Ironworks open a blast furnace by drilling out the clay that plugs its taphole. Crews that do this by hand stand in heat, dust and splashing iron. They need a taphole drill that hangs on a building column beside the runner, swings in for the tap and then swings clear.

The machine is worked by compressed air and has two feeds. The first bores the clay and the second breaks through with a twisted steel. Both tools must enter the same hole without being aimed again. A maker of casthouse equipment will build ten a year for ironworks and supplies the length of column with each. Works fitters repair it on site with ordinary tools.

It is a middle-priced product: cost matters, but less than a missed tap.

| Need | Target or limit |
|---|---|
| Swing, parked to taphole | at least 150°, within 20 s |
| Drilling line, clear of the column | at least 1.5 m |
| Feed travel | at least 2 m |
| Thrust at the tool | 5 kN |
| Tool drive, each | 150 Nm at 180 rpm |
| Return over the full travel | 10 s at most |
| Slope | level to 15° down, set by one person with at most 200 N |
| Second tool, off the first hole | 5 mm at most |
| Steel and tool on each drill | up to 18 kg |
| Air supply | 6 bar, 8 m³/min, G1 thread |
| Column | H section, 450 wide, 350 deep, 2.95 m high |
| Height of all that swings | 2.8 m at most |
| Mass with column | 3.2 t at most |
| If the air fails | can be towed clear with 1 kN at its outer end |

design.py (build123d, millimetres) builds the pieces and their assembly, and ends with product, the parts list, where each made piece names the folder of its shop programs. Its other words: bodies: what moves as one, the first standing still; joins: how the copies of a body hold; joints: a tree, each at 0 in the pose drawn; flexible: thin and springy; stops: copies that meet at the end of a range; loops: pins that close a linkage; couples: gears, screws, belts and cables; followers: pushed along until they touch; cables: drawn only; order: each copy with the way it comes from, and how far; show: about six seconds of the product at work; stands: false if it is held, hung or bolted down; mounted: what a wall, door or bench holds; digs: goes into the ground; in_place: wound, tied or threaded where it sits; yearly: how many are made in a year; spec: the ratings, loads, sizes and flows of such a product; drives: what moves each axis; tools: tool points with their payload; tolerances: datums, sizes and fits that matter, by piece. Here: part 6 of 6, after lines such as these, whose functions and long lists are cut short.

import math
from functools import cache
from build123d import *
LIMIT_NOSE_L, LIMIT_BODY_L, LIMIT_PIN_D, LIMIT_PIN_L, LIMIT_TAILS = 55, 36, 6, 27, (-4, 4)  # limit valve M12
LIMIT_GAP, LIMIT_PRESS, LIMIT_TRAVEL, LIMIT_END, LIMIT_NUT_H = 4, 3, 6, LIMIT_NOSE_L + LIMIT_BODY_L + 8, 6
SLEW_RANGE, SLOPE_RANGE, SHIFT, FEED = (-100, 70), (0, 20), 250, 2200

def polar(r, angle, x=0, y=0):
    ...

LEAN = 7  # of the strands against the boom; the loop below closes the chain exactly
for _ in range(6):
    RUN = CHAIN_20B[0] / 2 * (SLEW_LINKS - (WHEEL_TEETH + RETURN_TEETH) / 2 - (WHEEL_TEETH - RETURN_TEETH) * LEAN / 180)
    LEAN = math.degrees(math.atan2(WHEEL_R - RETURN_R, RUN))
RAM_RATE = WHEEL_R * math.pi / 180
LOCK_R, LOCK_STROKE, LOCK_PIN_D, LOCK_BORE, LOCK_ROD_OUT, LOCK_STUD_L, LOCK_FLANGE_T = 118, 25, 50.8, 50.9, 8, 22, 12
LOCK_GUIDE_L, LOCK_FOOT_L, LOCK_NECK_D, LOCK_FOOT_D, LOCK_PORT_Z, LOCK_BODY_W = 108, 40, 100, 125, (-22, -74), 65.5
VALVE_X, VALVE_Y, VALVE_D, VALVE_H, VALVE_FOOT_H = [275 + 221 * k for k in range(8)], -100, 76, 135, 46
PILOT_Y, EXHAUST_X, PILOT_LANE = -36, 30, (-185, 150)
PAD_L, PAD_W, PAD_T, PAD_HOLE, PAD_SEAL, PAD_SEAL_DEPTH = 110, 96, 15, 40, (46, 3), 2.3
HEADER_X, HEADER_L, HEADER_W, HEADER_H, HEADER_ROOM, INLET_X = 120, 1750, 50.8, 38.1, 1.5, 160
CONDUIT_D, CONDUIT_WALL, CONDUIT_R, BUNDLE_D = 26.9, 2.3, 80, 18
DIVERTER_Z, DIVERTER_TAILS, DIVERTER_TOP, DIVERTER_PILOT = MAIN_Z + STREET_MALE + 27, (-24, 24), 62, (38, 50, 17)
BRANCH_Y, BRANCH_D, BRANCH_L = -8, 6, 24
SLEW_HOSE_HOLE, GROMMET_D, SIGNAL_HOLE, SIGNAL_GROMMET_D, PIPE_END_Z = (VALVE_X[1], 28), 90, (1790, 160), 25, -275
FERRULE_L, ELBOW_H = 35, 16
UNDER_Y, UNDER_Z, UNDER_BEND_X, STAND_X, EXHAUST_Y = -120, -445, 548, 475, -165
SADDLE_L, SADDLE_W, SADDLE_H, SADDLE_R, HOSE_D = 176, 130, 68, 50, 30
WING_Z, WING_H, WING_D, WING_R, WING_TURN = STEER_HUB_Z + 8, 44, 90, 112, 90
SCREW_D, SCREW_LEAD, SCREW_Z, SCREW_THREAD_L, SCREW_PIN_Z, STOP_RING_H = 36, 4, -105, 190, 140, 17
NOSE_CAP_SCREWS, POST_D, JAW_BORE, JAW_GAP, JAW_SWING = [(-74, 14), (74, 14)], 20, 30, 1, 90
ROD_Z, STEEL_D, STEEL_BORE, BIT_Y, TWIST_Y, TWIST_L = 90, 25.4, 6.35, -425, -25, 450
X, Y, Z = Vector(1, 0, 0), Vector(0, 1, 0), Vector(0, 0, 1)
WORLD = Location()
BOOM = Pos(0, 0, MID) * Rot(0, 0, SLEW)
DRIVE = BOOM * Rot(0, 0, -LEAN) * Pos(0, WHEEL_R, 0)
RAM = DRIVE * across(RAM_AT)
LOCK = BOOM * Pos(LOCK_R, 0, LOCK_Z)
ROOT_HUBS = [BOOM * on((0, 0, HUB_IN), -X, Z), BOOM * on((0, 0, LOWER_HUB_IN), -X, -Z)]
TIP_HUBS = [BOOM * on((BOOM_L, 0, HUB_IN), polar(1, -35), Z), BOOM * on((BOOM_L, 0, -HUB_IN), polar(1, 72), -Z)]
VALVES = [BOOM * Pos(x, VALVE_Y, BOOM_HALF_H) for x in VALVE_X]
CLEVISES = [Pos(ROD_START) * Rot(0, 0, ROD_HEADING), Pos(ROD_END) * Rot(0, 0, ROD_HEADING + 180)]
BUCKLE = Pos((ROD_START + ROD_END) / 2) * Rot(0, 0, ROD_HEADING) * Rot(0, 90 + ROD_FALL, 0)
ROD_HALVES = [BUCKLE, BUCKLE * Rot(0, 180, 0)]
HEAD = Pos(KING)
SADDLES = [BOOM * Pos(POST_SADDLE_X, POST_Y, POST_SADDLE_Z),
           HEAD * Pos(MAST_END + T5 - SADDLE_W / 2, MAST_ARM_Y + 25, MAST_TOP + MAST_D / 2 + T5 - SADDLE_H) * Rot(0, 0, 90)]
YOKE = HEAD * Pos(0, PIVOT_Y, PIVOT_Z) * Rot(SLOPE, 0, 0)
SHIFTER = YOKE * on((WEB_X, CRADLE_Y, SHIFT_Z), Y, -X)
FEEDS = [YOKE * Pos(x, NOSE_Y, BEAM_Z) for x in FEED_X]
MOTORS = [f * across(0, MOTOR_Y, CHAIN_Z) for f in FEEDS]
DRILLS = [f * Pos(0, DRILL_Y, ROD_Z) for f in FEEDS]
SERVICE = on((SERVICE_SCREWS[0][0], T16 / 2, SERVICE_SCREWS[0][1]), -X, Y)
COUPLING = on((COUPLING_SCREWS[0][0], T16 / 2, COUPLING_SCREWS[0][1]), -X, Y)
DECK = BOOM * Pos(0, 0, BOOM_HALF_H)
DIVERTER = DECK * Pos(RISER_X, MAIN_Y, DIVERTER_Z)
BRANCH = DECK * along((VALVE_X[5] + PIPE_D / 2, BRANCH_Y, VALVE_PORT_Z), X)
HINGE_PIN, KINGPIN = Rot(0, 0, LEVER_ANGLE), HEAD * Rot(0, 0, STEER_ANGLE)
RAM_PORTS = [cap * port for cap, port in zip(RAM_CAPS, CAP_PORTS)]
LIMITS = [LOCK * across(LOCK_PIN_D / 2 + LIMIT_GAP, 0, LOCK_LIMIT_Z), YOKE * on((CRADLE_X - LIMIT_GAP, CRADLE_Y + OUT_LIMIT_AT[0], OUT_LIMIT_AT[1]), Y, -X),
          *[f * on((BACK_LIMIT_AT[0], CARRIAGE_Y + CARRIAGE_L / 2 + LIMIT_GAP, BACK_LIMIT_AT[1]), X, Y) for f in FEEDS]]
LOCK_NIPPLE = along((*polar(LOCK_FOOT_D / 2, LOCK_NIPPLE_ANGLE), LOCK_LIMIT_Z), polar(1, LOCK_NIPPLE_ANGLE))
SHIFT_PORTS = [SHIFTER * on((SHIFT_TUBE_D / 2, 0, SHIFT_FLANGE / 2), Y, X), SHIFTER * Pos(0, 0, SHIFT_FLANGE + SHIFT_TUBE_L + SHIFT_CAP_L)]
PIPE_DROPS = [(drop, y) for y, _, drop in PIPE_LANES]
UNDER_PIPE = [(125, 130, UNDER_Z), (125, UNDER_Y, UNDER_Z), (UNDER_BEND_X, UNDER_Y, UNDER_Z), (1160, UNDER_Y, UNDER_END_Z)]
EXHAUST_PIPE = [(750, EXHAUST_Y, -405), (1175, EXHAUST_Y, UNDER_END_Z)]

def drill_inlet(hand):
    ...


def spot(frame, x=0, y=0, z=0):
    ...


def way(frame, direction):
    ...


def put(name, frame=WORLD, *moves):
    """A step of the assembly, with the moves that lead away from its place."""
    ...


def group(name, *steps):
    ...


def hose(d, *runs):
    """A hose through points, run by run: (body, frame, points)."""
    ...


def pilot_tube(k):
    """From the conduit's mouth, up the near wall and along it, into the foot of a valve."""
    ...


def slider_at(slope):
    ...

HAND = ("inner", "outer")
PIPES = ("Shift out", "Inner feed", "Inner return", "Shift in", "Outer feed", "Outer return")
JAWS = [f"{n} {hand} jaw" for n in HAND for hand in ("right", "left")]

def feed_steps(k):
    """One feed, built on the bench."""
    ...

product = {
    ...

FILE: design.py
    "stops": [
        *[{"joint": jaw, "at": at, "between": [f"Guide jaw-{k}", f"Jaw stop-{pin + j}"]} for k, jaw, pin in zip(range(1, 5), JAWS, (1, 2, 5, 6)) for at, j in ((0, 0), (JAW_SWING, 2))],
        {"joint": "boom", "at": SLEW_RANGE[0], "between": ["Lock guide-1", "Slew stop-1"]},
        {"joint": "ram", "at": SLEW_RANGE[1] * RAM_RATE, "between": ["Ram piston-1", "Ram rear cap-1"]},
        {"joint": "carrier", "at": 0, "between": ["Outer cheek-1", "Outer stop-1"]},
        {"joint": "carrier", "at": -SHIFT, "between": ["Inner cheek-1", "Inner stop-1"]},
        *[{"joint": f"{n} carriage", "at": at, "between": [f"Carriage gib-{2 * k}", f"Feed stop-{4 * k - j}"]} for k, n in enumerate(HAND, 1) for at, j in ((FEED, 2), (0, 0))],
    ],
    "drives": [
        {"joint": "ram", "by": ["Ram tube-1", "Ram piston-1"], "rated": 26300, "peak": 27700, "speed": 50},  # slews the boom with 5.3 kNm at 14 degrees a second
        {"joint": "lock", "by": ["Lock cylinder-1", "Lock cylinder rod-1"], "rated": 800, "peak": 900, "speed": 100},  # raising the pin, against the spring
        {"joint": "carrier", "by": ["Shift tube-1", "Shift piston-1"], "rated": 6400, "peak": 6750, "speed": 100},
        *[{"joint": f"{n} carriage", "by": [f"Feed motor-{k}", f"Motor shaft-{k}"], "rated": 6000, "peak": 7800, "speed": 250} for k, n in enumerate(HAND, 1)],
        *[{"joint": f"{n} steel", "by": [f"{tool} drill-1", f"{tool} chuck-1"], "rated": 150, "peak": 190, "speed": 1080} for n, tool in zip(HAND, ("Boring", "Breaking"))],
    ],
    "tools": [{"on": "Cross bit-1", "at": spot(FEEDS[0], 0, BIT_Y - 45, ROD_Z), "payload_kg": 18},
              {"on": "Breaking rod-1", "at": spot(FEEDS[1], 0, TWIST_Y - TWIST_L, ROD_Z), "payload_kg": 18}],
    # Supply: works air at 6 bar, 8 m3 a minute, through the service unit and the supply hose to the header under the deck. There is no electric part.
    # The drill valve feeds the diverter, the slew valve's two spools the slew and lock cylinders, and the six line valves the shift cylinder and the two feed motors.
    # A branch of the shift-in pipe pilots the diverter, so only the drill that stands before the taphole gets air; the valves' front ports are their exhausts.
    # Without pilot air every valve shuts off the supply, and the boom runs out on the air in its cylinder. The ram's soft-start elbows fill it slowly when it has lost its air.
    # Air raises the lock pin, before the taphole and when parked. If the air fails, spring and weight drop the pin; the slew valve's hand override vents the ram, and the boom is towed clear.
    # The pilots come from the control desk, which is left out with its emergency stop, through the coupling on the column: ten pilot tubes, and four for the limit valves.
    # The desk's levers get their air through the limit valves: both forward feeds through "locked", the inner one also through "carrier out", and the shift through "inner back"
    # and "outer back" in a row. So no drill is fed against an unlocked boom, and the boring drill never meets the yoke. "Locked" also shuts off the slew lever.
    # The shift lever only throws a detented 5/2 valve in the desk, which has its own air and keeps one shift valve piloted. So the carrier stays on its stop,
    # and the diverter on its drill, while that drill is fed. Both feed motors take the forward air at their rear port.
    "cables": [
        hose(38, ("frame", SERVICE, [(-85, 72, 138)]), ("frame", WORLD, [(-607, 236, 2168), (-603, 329, 2086), (-532, 343, 1915), (-377, 315, 1866)]),  # supply
             ("boom", BOOM, [(8, 297, 354), (104, 162, 418), (144, 10, 440), (156, -65, 391), (INLET_X, VALVE_Y, 319)])),
        # The mast leans forward, toward the middle of the stroke; each drill hose hangs 2,300 long from it, and its drill is never more than 2,020 away.
        hose(HOSE_D, ("boom", DIVERTER, [(0, DIVERTER_TAILS[0], DIVERTER_TOP)]), ("boom", BOOM, [(1469, -212, 525), (1541, -208, 655), (1622, -187, 764)]),  # to the breaking drill
             ("boom", SADDLES[0], [(-92, -25, 68), (-55, -27, 81), (53, -47, 82)]),
             ("head", HEAD, [(-75, -305, 775), (-58, -312, 640), (-9, -385, 446), (122, -490, 329), (294, -640, 280), (472, -800, 294), (602, -925, 359), (685, -1010, 459), (723, -1055, 592), (735, -1050, 732)]),
             ("head", SADDLES[1], [(-85, -37, 67), (-39, -41, 84), (38, -38, 84), (105, -46, 58)]),
             ("head", HEAD, [(794, -728, 722), (844, -720, 572), (893, -725, 410), (940, -690, 197), (964, -570, -2)]),
             ("outer carriage", DRILLS[1], [(131, -398, 181), (151, -104, 35), (162, 120, -8), (156, 233, 4), drill_inlet(1)[-1]])),
        hose(HOSE_D, ("boom", DIVERTER, [(0, DIVERTER_TAILS[1], DIVERTER_TOP)]), ("boom", BOOM, [(1469, -156, 528), (1552, -112, 650), (1648, -89, 752)]),  # to the boring drill
             ("boom", SADDLES[0], [(-93, 41, 63), (-55, 31, 81), (0, 28, 87)]),
             ("head", HEAD, [(-108, -194, 783), (-70, -194, 650), (-12, -330, 490), (162, -530, 410), (347, -730, 428), (498, -900, 482), (605, -1020, 580), (652, -1065, 698), (661, -1040, 780)]),
             ("head", SADDLES[1], [(-100, 35, 61), (-38, 20, 84), (30, 26, 85), (100, 44, 58)]),
             ("head", HEAD, [(645, -730, 735), (647, -732, 613), (663, -755, 419), (682, -750, 202), (677, -650, 13)]),
             ("inner carriage", DRILLS[0], [(-11, -398, 220), (-90, -80, 88), (-148, 120, 18), (-155, 233, 6), drill_inlet(-1)[-1]])),
        hose(22, ("boom", BOOM, [(*PIPE_DROPS[0], PIPE_END_Z - FERRULE_L), (1841, 178, -361)]),  # shift out
             ("yoke", YOKE, [(-372, 292, -429), (-523, 335, -574), (-491, 110, -676), (-436, -40, -641)]), ("yoke", SHIFTER, [(-6, 12, 526), (0, 0, 427)])),
        hose(22, ("boom", BOOM, [(*PIPE_DROPS[3], PIPE_END_Z - FERRULE_L), (1843, 139, -389)]),  # shift in
             ("yoke", YOKE, [(-354, 175, -382), (-430, 90, -501), (-407, 34, -663), (-221, 62, -762), (-42, 71, -856), (103, 148, -719), (134, 84, -641)]),
             ("yoke", SHIFT_PORTS[0], [(0, 0, 35)])),
        hose(22, ("boom", BOOM, [(*PIPE_DROPS[1], PIPE_END_Z - FERRULE_L), (1887, 177, -369)]),  # inner feed
             ("yoke", YOKE, [(-241, 249, -421), (-117, 239, -500), (155, 292, -511), (250, 385, -552)]),
             ("carrier", MOTORS[0], [(-458, -198, -285), (-302, -144, -138), (-300, -142, -50)])),
        hose(22, ("boom", BOOM, [(*PIPE_DROPS[2], PIPE_END_Z - FERRULE_L), (1956, 179, -350)]),  # inner return
             ("yoke", YOKE, [(-165, 350, -351), (-42, 352, -442), (195, 403, -437), (346, 481, -538)]),
             ("carrier", MOTORS[0], [(-481, -199, -268), (-336, -144, -140), (-335, -142, -50)])),
        hose(22, ("boom", BOOM, [(*PIPE_DROPS[4], PIPE_END_Z - FERRULE_L), (1885, 140, -365)]),  # outer feed
             ("yoke", YOKE, [(-293, 193, -479), (-261, 163, -654), (-141, 158, -861), (84, 281, -751), (213, 357, -606), (371, 451, -625)]),
             ("carrier", MOTORS[1], [(-486, -308, -367), (-367, -317, -276), (-308, -230, -200), (-300, -145, -109), (-300, -142, -50)])),
        hose(22, ("boom", BOOM, [(*PIPE_DROPS[5], PIPE_END_Z - FERRULE_L), (1937, 140, -353)]),  # outer return
             ("yoke", YOKE, [(-207, 274, -350), (-74, 291, -455), (188, 380, -463), (299, 449, -544)]),
             ("carrier", MOTORS[1], [(-537, -305, -363), (-402, -317, -276), (-341, -231, -201), (-335, -145, -109), (-335, -142, -50)])),
        hose(22, ("boom", VALVES[1], [(-14, 65, 85), (-13, 116, 73), (-7, 155, 26)]),  # slew in
             ("boom", BOOM, [(527, 35, 181), (681, -13, 159), (1000, -80, 181), (1152, -103, 160), (1203, -105, 86)]), ("boom", RAM_PORTS[0], [(FERRULE_L, 0, ELBOW_H)])),
        hose(22, ("boom", VALVES[1], [(14, 65, 85), (13, 108, 67), (15, 144, 13)]),  # slew out
             ("boom", BOOM, [(559, 42, 187), (722, 30, 191), (1200, 5, 190), (1600, -28, 180)]),
             ("boom", RAM_PORTS[1], [(FERRULE_L + run, 0, ELBOW_H) for run in (70, 0)])),
        hose(13, ("boom", VALVES[1], [(EXHAUST_X, PILOT_Y, PAD_T), (31, -36, -52)]),  # the slew's exhaust
             ("boom", BOOM, [(583, -144, 129), (800, -169, 63), (1100, -159, -7), (1293, -151, -88), (1298, -160, -182), (1224, -165, -232), EXHAUST_PIPE[-1]])),
        hose(BUNDLE_D, ("frame", COUPLING, [(0, 50, 83)]), ("frame", WORLD, [(-691, 219, 1200), (-665, 406, 1196), (-532, 563, 1185), (-325, 580, 1174), (-159, 469, 1167)]),  # pilot bundle
             ("boom", BOOM, [(125, 230, -445), UNDER_PIPE[0]])),
        hose(8, ("boom", VALVES[1], [(-8, 60, 60), (-8, 101, 59), (-8, 133, 4)]), ("boom", BOOM, [(486, 40, 150), (480, 20, -60), (440, 5, -180), (360, 0, -203)]),  # unlock
             ("boom", LOCK, [(x + LOCK_BODY_W / 2, 0, LOCK_PORT_Z[0]) for x in (60, 0)])),
        hose(8, ("boom", VALVES[1], [(8, 60, 60), (8, 92, 59), (5, 127, 9)]), ("boom", BOOM, [(500, 18, 150), (503, 5, -60), (468, 2, -215), (370, 0, -253)]),  # lock
             ("boom", LOCK, [(x + LOCK_BODY_W / 2, 0, LOCK_PORT_Z[1]) for x in (60, 0)])),
        hose(8, ("boom", BRANCH, [(0, 0, BRANCH_L), (0, 0, BRANCH_L + 8)]),  # the diverter's pilot air
             ("boom", DIVERTER, [(-12, 175, -20), (12, 163, -39), (44, 136, -43), (73, 100, -22), (76, 64, 4), (54, 51, 16), DIVERTER_PILOT])),
        hose(8, ("boom", BOOM, [UNDER_PIPE[-1], (1200, UNDER_Y, -234), (1232, UNDER_Y, -200), (1200, UNDER_Y, -165), (1050, -112, -170), (600, -70, -215), (400, -35, -215), (316, -18, -192)]),  # locked
             ("boom", LIMITS[0], [(LIMIT_TAILS[0], -3, LIMIT_END + 22), (LIMIT_TAILS[0], 0, LIMIT_END)])),
        hose(10, ("boom", BOOM, [UNDER_PIPE[-1], (1200, UNDER_Y, -235), (1290, -100, -238), (1550, 60, -240), (1700, 140, -222), (1762, 156, -212), (*SIGNAL_HOLE, -250), (*SIGNAL_HOLE, -300)]),  # the carrier's signals
             ("yoke", YOKE, [(-324, 256, -398), (-132, 311, -544), (149, 321, -577), (341, 475, -572)]),
             ("carrier", FEEDS[0], [(-271, 2465, -104), (-205, 2620, -190), (-140, 2830, -150), (-125, 3040, -80), (-112, 3122, -5), (-68, 3135, 14)]), ("carrier", LIMITS[2], [(LIMIT_TAILS[0], 0, LIMIT_END + run) for run in (25, 0)])),
        hose(8, ("carrier", LIMITS[2], [(LIMIT_TAILS[1], 0, LIMIT_END + run) for run in (0, 25)]), ("carrier", FEEDS[0], [(10, 3150, 35), (90, 3175, 45), (175, 3150, 35)]),
             ("carrier", LIMITS[3], [(LIMIT_TAILS[0], 0, LIMIT_END + run) for run in (25, 0)])),
        hose(8, ("carrier", LIMITS[3], [(LIMIT_TAILS[1], 0, LIMIT_END + run) for run in (0, 25)]),
             ("carrier", FEEDS[0], [(212, 3150, 5), (165, 3175, -20), (128, 3125, -50), (SHIFT / 2, 2950, -100), (SHIFT / 2, 2500, -112), (SHIFT / 2, 1995, -114), (128, 1945, -140), (160, 1900, -192)]),
             ("carrier", LIMITS[1], [(LIMIT_TAILS[0], 0, LIMIT_END + run) for run in (35, 0)])),
        *[pilot_tube(k) for k in range(len(VALVES))],
    ],
    # Screws and nuts without a lock nut are set with thread lock; threads that hold air, with sealant.
    "order": [
        put("Column web-1"), put("Column flange-1", WORLD, X * 50), put("Column back-1", WORLD, -X * 50),
        put("Service unit-1, Pilot coupling-1", WORLD, Y * 300), put("Service bolt-1..4", WORLD, Y * 300),
        group("console", put("Console back-1"), put("Console web-1..2", WORLD, X * 50), put("Console rib-1..4", WORLD, X * 100), put("Console face-1", WORLD, X * 50)),
        put("@console", WORLD, X * 100),
        *[put(f"{name}-{numbers}", WORLD, X * x, Y * y) for numbers, y in (("1..5", -150), ("6..10", 150)) for name, x in (("Column bolt", -90), ("Column washer", 40), ("Column nut", 35))],
        put("Bracket stud-1..8", WORLD, X * 100),
        *[group(f"bracket {k}", put(f"Bracket base-{k}"), put(f"Bracket rib-{k}", WORLD, X * 50), put(f"Bracket shelf-{k}", WORLD, X * 300), put(f"Bracket hub-{k}", WORLD, X * 200), *lever)
          for k, lever in ((1, [put("Lever hub-1", WORLD, Z * 50), put("Fixed lever-1", HINGE_PIN, X * 100)]), (2, []))],
        put("@bracket 1", WORLD, X * 100), put("@bracket 2", WORLD, X * 100), put("Bracket washer-1..8", WORLD, X * 500), put("Bracket nut-1..8", WORLD, X * 500),  # only finger-tight for now, like the wheel's bolts
        group("wheel", put("Wheel base-1"), put("Wheel web-1", WORLD, X * 50), put("Wheel rib-1..2", WORLD, Z * 100), put("Wheel rib-3..4", WORLD, -Z * 100),
              put("Wheel drum-1", WORLD, X * 250), put("Chain wheel-1", WORLD, Z * 100), put("Chain wheel-2", WORLD, -Z * 100), put("Seat cap-1..2", WORLD, Z * 50), put("Slew stop-1", WORLD, -Z * 50)),
        put("@wheel", WORLD, X * 500),
        *[put(f"{name}-{numbers}", WORLD, X * 65, Y * y) for numbers, y in (("1..2", -150), ("3..4", 150)) for name in ("Wheel washer", "Wheel bolt")],
        put("Thrust washer-1", WORLD, Z * 10, X * 350),

        group("header", put("Air header-1"), put("Header end-1", BOOM, -X * 50), put("Header end-2", BOOM, X * 50)),
        group("deck", put("Top deck-1"), put("@header", BOOM, -Z * 50), put("Valve pad-1..8", BOOM, Z * 50)),  # welded, faced and tested with air on the bench
        group("lock shelf", put("Lock shelf-1"), put("Lock guide-1", BOOM, -Z * 100)),
        group("boom frame", put("Bottom deck-1"), put("Root diaphragm-1, Tip diaphragm-1, Ram saddle-1", BOOM, Z * 500), put("@lock shelf", BOOM, -X * 50),
              put("Near side-1", BOOM, -Y * 50), put("Far side-1", BOOM, Y * 50), put("@deck", BOOM, Z * 100), put("Root tongue-1", BOOM, -X * 50),
              put("Top border-1, Bottom border-1", BOOM, -Y * 50), put("Top border-2, Bottom border-2", BOOM, Y * 50),
              put("Root hub-1, Tip hub-1", BOOM, Z * 200), put("Root hub-2, Tip hub-2", BOOM, -Z * 300),
              *[put(f"{name}-{k}", BOOM, Y * y) for k, y in ((1, -200), (2, 200)) for name in ("Upper root cheek", "Lower root cheek", "Right tip cheek", "Left tip cheek", "Tip strap")],
              put("Inlet socket-1, Pipe post-1, Pipe rest-1, Post foot-1", BOOM, Z * 100), put("Hose post-1", BOOM, Z * 100),
              *[put(f"{name} pipe-1", BOOM, Z * 700) for name in PIPES],
              put("Pipe union-1", BOOM, -X * 60, Y * 100), put("Inner feed bend-1", BOOM, -X * 30, -Y * 90, Z * 200), put("Branch nipple-1", BOOM, X * 30), put("Pipe fitting-1..6", BOOM, -Z * 100), put("Post arm-1", BOOM, Z * 100), put("Hose saddle-1", BOOM, Z * 100), put("Saddle cheek-1", BOOM, -Y * 100),
              put("Pipe hanger-1", BOOM, -Z * 100), put("Pilot conduit-1, Exhaust pipe-1", BOOM, -Z * 250)),
        *[group(f"line valve {k}", put(f"Line valve-{k}"), put(f"Pipe coupling-{k}", BOOM, Y * 50)) for k in range(1, 7)],
        group("drill line", put("Drill valve-1"), put("Street elbow-1", BOOM, -Y * 50), put("Drill air pipe-1", BOOM, X * 50), put("Street elbow-2", BOOM, X * 50), put("Drill diverter-1", BOOM, Z * 50)),
        group("ram rod", put("Ram piston-1"), put("Piston bolt seal-1", RAM, -Z * 50), put("Ram rod-1", RAM, -Z * 50), put("Piston bolt-1", RAM, Z * 150), put("Ram piston seal-1", RAM, Z * 80)),
        group("crosshead", put("Crosshead-1"), put("Slew dog-1", DRIVE, Z * 50), put("Slew dog-2", DRIVE, -Z * 50)),
        group("upper return", put("Return sprocket-1"), put("Return bush-1", DRIVE, Z * 60)),
        group("lower return", put("Return sprocket-2"), put("Return bush-2", DRIVE, -Z * 60)),
        group("rear cap", put("Ram rear cap-1"), put("Cushion seal-2, Ram tube seal-2", RAM, -Z * 50)),
        group("ram", put("Ram front cap-1"), put("Return lug-1..2", RAM, -Z * 50), put("Ram gland-1", RAM, -Z * 200), put("Ram rod seal-1", RAM, Z * 80), put("Ram wiper-1", RAM, -Z * 30),
              put("Cushion seal-1", RAM, Z * 50), put("Ram tube seal-1", RAM, Z * 50),
              put("@upper return", DRIVE, -Y * 200), put("@lower return", DRIVE, -Y * 200), put("Return spacer-1", DRIVE, -Y * 200), put("Return axle-1", DRIVE, Z * 300),
              put("End washer-4", DRIVE, -Z * 50), put("End bolt with thread lock-4", DRIVE, -Z * 100), put("Jack nut-1..2", RAM, -Z * 50), put("Jack bolt-1..2", RAM, -Z * 100),
              put("@ram rod", RAM, Z * 550), put("Ram tube-1", RAM, Z * 450), put("@rear cap", RAM, Z * 50),
              put("Tie rod-1..4", RAM, Z * 780), put("Tie nut-1..2", RAM, -Z * 26, -X * 100), put("Tie nut-3..4", RAM, -Z * 26, X * 100),  # tightened with the piston at the gland, which centres the tube
              put("Ram elbow-1", RAM, -X * 100), put("Setting shim-1", RAM, -Z * 50), put("@crosshead", RAM, -Z * 50), put("Crosshead bolt-1", RAM, -Z * 150)),
        group("boom", put("@boom frame"),
              *[put(names, BOOM, Z * z, X * x) for k, z, x in ((1, -120, -250), (2, 120, -250), (3, -120, 250), (4, 120, 250))
                for names in (f"Hub outer ring-{k}, Hub inner ring-{k}", f"Hub circlip-{k}")],
              *[put(f"Grease nipple-{k}", hub, X * 100) for k, hub in enumerate(ROOT_HUBS + TIP_HUBS, 1)],
              put("Signal grommet-1", BOOM, -Z * 200), put("@ram", DRIVE, -X * 230, Vector(*polar(450, 90 + LEAN))), put("Ram bolt-1..4", RAM, Z * 400),
              put("Setting shim-3..4", DRIVE, -X * 55, Z * 4, Y * 500), put("Saddle washer-1..2", BOOM, -Z * 300), put("Saddle bolt-1..2", BOOM, -Z * 300),  # the shims fill the gap that the rear bolts leave
              put("Ram elbow-2", DRIVE, Z * 15, -X * 1020, -Z * 80, Y * 400), put("Valve seal-1..8", BOOM, Z * 250),
              put("Slew valve-1", BOOM, Z * 250), *[put(f"@line valve {k}", BOOM, -Y * 30, Z * 250) for k in range(1, 7)], put("@drill line", BOOM, Z * 250), put("Valve screw-1..16", BOOM, Z * 250),
              put("Pipe clip-1", BOOM, Z * 100), put("Clip screw-1", BOOM, Z * 100),
              put("Conduit sleeve-1", BOOM, Y * 50), put("Inlet fitting-1, Hose grommet-1, Hose strap-1", BOOM, Z * 250),
              put("Screw clamp-1, Clamp spindle-1", SADDLES[0], Y * 400)),
        put("@boom", BOOM, Z * 2, X * 500),
        group("hinge pin", put("Hinge pin-1"), put("Hinge key-1", HINGE_PIN, X * 50)),
        put("@hinge pin", WORLD, Z * 1200),  # with the boom on the crane, it draws brackets and wheel into line; then they are tightened, and the dowel holes are reamed through both plates
        put("Bracket dowel-1", WORLD, X * 60, Y * 200), put("Bracket dowel-2", WORLD, X * 60, -Y * 200),
        put("Pin cap-1", WORLD, Z * 50), put("Pin bolt-1", WORLD, Z * 100), put("Pin cap-2", WORLD, -Z * 50), put("Pin bolt-2", WORLD, -Z * 100),
        put("Lock pin-1", LOCK, -Z * 112, -Y * 80, -X * 180, -Y * 500), put("Lock cylinder-1, Lock cylinder rod-1", LOCK, -Z * 32, X * 370, Z * 240, Y * 400),  # both can be changed on the hanging boom
        put("Lock screw-1, Lock screw-3", LOCK, -Z * 35, -Y * 40, -X * 200, -Y * 500), put("Lock screw-2, Lock screw-4", LOCK, -Z * 35, Y * 40, -X * 220, -X * 100, -Y * 600),
        put("Grease nipple-22", LOCK * LOCK_NIPPLE, Z * 200), put("Limit nut-1", LOCK, X * 20, -Z * 60, X * 300, Z * 200, Y * 400),
        put("Limit valve-1, Limit plunger-1", LOCK, X * 50, -Z * 60, X * 250, Z * 200, Y * 400),
        {**put("Slew chain-1..2"), "in_place": "wound"}, put("Slew keeper-1", DRIVE, Y * 300), put("Slew keeper bolt-1..2", DRIVE, Y * 300),  # each chain closes with a connecting link
        put("Access cover-1", BOOM, Y * 100), put("Cover bolt-1..14", BOOM, Y * 100),

        group("head", put("Turntable plate-1"), put("Head top plate-1", HEAD, Z * 50), put("Head low plate-1", HEAD, -X * 100), put("Head hub-1", HEAD, Z * 100), put("Head hub-2", HEAD, -Z * 400),
              put("Head rib-1, Mast foot-1", HEAD, Z * 100), put("Face ring-1, Guide rail-1..2", HEAD, X * 150), put("Rail foot-1", HEAD, X * 150), put("Foot gusset-1", HEAD, X * 150),
              put("Hose mast-1", HEAD, Z * 100), put("Saddle cheek-2", HEAD, X * 50), put("Hose saddle-2", HEAD, Z * 100),
              put("Pivot pin-1", HEAD, -X * 300), put("Grease nipple-7..11", HEAD, -X * 20), put("Hose strap-2", HEAD, Z * 100), put("Screw clamp-2, Clamp spindle-2", SADDLES[1], Y * 150, X * 300)),
        group("yoke", put("Yoke web-1"), put("Yoke rim-1, Yoke hub-1, Threaded boss-1", YOKE, X * 100), put("Yoke box side-1..2", YOKE, X * 100), put("Yoke box cap-1", YOKE, X * 100),
              put("Yoke top rib-1, Yoke middle rib-1, Yoke shelf-1", YOKE, X * 100), put("Yoke long rib-1..2, Yoke gusset-1, Yoke low box-1", YOKE, X * 100),
              put("Cradle arm-1..2", YOKE, X * 100), put("Cradle floor-1", YOKE, -Z * 100), put("Cradle end-1", YOKE, X * 50), put("Yoke bush-1", YOKE, X * 100)),
        group("carrier", put("Inner cheek-1"), put("Carrier sleeve-1..2", YOKE, X * 50), put("Beam seat-1..2", YOKE, Z * 100), put("Outer cheek-1", YOKE, X * 50), put("Chain skid-1..2", YOKE, Z * 100),
              put("Carrier bush-1..2", YOKE, -X * 100), put("Carrier bush-3..4", YOKE, X * 100), put("Bar wiper-1..2", YOKE, -X * 50), put("Bar wiper-3..4", YOKE, X * 50),
              put("Grease nipple-5..6", YOKE, -Z * 50), put("Floating coupling-1", YOKE, -X * 50), put("Coupling bolt-1..4", YOKE, -X * 60),
              put("Limit nut-2", YOKE, -X * 20, -Z * 100), put("Limit valve-2, Limit plunger-2", YOKE, -X * 50, -Z * 100)),
        group("shift barrel", put("Shift tube-1"), put("Shift cap-1", SHIFTER, Z * 50)),
        group("shift cylinder", put("Shift head-1"), put("Shift seal-1", SHIFTER, Z * 50), put("Shift bush-1", SHIFTER, Z * 50), put("Shift rod seal-1", SHIFTER, -Z * 50),
              put("Shift wiper-1", SHIFTER, -Z * 50), put("Shift rod-1", SHIFTER, -Z * 150),
              put("Shift piston-1", SHIFTER, Z * 80), put("Shift seal-2", SHIFTER, Z * 50), put("@shift barrel", SHIFTER, Z * 120),
              put("Shift fitting-1", SHIFTER, X * 50), put("Shift fitting-2", SHIFTER, Z * 50)),
        group("cradle", put("@yoke"), put("@carrier", YOKE, Z * 300), put("Cross bar-1..2", YOKE, X * 850), put("Bar bolt with thread lock-1..2", YOKE, -X * 100),
              put("End washer-2..3", YOKE, X * 50), put("End bolt with thread lock-2..3", YOKE, X * 80), put("@shift cylinder", YOKE, -X * 400), put("Shift bolt-1..4", YOKE, X * 150, Z * 400),
              put("Stop nut-1", YOKE, X * 80), put("Outer stop-1", YOKE, X * 100), put("Stop nut-2", YOKE, -X * 80), put("Inner stop-1", YOKE, -X * 150)),
        group("head and cradle", put("@head"), put("@cradle", YOKE, X * 600), put("Setting shim-2", YOKE, X * 100), put("End washer-1", YOKE, X * 100), put("End bolt with thread lock-1", YOKE, X * 100),
              put("Keep screw-1..2", YOKE, -X * 300)),
        put("@head and cradle", BOOM, X * 700), put("Kingpin-1", HEAD, Z * 900), put("Cross pin-1..2", KINGPIN, X * 450),  # their holes are opened and reamed through hub and kingpin together
        put("Housing washer-1, Ball cage-1, Shaft washer-1", HEAD, Z * 350), put("Bearing collar-1", HEAD, Z * 350),

        group("slider", put("Slider plate-1"), put("Nut carrier-1", HEAD, -X * 50), put("Slope nut-1", HEAD, -Z * 150), put("Circlip-1", HEAD, Z * 100),
              put("Slider keeper-1..2", HEAD, -X * 100), put("Keeper bolt-1..4", HEAD, X * 60), put("Slope link-1", HEAD, -X * 60), put("Link pin-1", HEAD, -X * 80)),  # the bolts' holes are reamed through plate and keepers together
        put("@slider", HEAD, Z * 750), put("Link pin-2", HEAD, X * 150),
        group("spindle", put("Spindle-1"), put("Slope screw-1", HEAD, -Z * 100), put("Screw pin-1", HEAD, X * 80), put("Stop ring-1", HEAD, Z * 350), put("Ring pin-1", HEAD, X * 100)),
        group("spindle arm", put("Spindle arm-1"), put("Arm plate-1", HEAD, Z * 50), put("Spindle bush-1", HEAD, Z * 120)),
        group("steering lever", put("Steering hub-1"), put("Steering lever-1", KINGPIN, X * 100)),
        group("wing nut", put("Wing nut-1"), put("Wing-1", HEAD, -X * 50), put("Wing-2", HEAD, X * 50)),
        put("@spindle", HEAD, Z * 700), put("Kingpin key-1..2", KINGPIN, X * 30, Z * 300), put("@spindle arm", HEAD, Z * 350), put("@steering lever", HEAD, Z * 250),
        put("Pin cap-3", HEAD, Z * 150), put("Pin bolt-3", HEAD, Z * 200),
        put("Spindle housing washer-1, Spindle ball cage-1, Spindle shaft washer-1", HEAD, Z * 250), put("@wing nut", HEAD, Z * 250),
        put("Handwheel key-1", HEAD, X * 150), put("Handwheel-1", HEAD, Z * 100), put("Shaft end disc-1", HEAD, Z * 50), put("Shaft end bolt with thread lock-1", HEAD, Z * 60),

        *[group(f"rod half {k}", put(f"Guide rod tube-{k}"), put(f"Clevis-{k}", half, Z * 50), put(socket, half, -Z * 50))
          for k, half, socket in zip((1, 2), ROD_HALVES, ("Right rod socket-1", "Left rod socket-1"))],
        group("guide rod", put("Turnbuckle-1"), put("Right lock nut-1", BUCKLE, Z * 120), put("Left lock nut-1", BUCKLE, -Z * 120), put("@rod half 1", BUCKLE, Z * 100), put("@rod half 2", BUCKLE, -Z * 100)),
        put("@guide rod", CLEVISES[0], Y * 700), put("Clevis pin-1..2", WORLD, Z * 150), put("Grease nipple-12..13", WORLD, Z * 50),
        put("Clevis washer-1..2", WORLD, -Z * 25, X * 60), put("Clevis nut-1..2", WORLD, -Z * 20, X * 60),

        *feed_steps(0), *feed_steps(1),
        put("@inner feed", YOKE, Z * 300), put("@outer feed", YOKE, Z * 300), put("Beam bolt-1..8", YOKE, -Z * 200), put("Set bolt-1..3", YOKE, X * 100),
    ],
    "show": [
        {"move": {"wing nut": WING_TURN}, "seconds": 0.1},
        {"move": {"ram": SLEW_RANGE[0] * RAM_RATE, "handwheel": 360 / SCREW_LEAD * -slider_at(10)}, "seconds": 1.5},
        {"move": {"wing nut": 0}, "seconds": 0.1},
        {"move": {"lock": LOCK_STROKE}, "seconds": 0.2},
        {"move": {"inner carriage": FEED, "inner steel": 1440}, "seconds": 1.1, "steady": True},  # to the left, which tightens the bit's rope thread
        {"move": {"inner carriage": 0}, "seconds": 0.5},
        {"move": {"carrier": -SHIFT}, "seconds": 0.4},
        {"move": {"outer carriage": FEED, "outer steel": -1440}, "seconds": 1.0, "steady": True},  # to the right, so that the twist carries the cuttings out
        {"move": {"outer carriage": 0}, "seconds": 0.5},
        {"move": {"lock": 0, "wing nut": WING_TURN}, "seconds": 0.2},
        {"move": {"ram": 0, "carrier": 0, "handwheel": 0}, "seconds": 1.0},
        {"move": {"wing nut": 0}, "seconds": 0.1},
    ],
    "spec": {
        "grams": 2740000,  # an estimate: 2,100 kg of machine and 640 kg of column
        "mates": [["Inlet socket-1", "G1"]],
        "flows": [{"of": "air", "bar": 6, "in": spot(DECK, INLET_X, VALVE_Y, 55), "out": spot(valve, 0, 0, PAD_T + 10), "bore": 16} for valve in (VALVES[0], VALVES[-1])],
        "loads": [*[{"in": copy, "bar": 6} for copy in ("Ram tube-1", "Shift tube-1", "Air header-1")],
                  {"on": "Cross bit-1", "newtons": 5000, "way": way(FEEDS[0], Y), "at": spot(FEEDS[0], 0, BIT_Y - 45, ROD_Z)}],
    },
    "tolerances": {"together": [["Console face", "Bracket base"], ["Kingpin", "Head hub"], ["Slider plate", "Slider keeper"]]},
    "stands": False,
    "mounted": ["Column web-1", "Column flange-1", "Column back-1"],
    "digs": ["Boring rod-1", "Breaking rod-1", "Cross bit-1"],
}
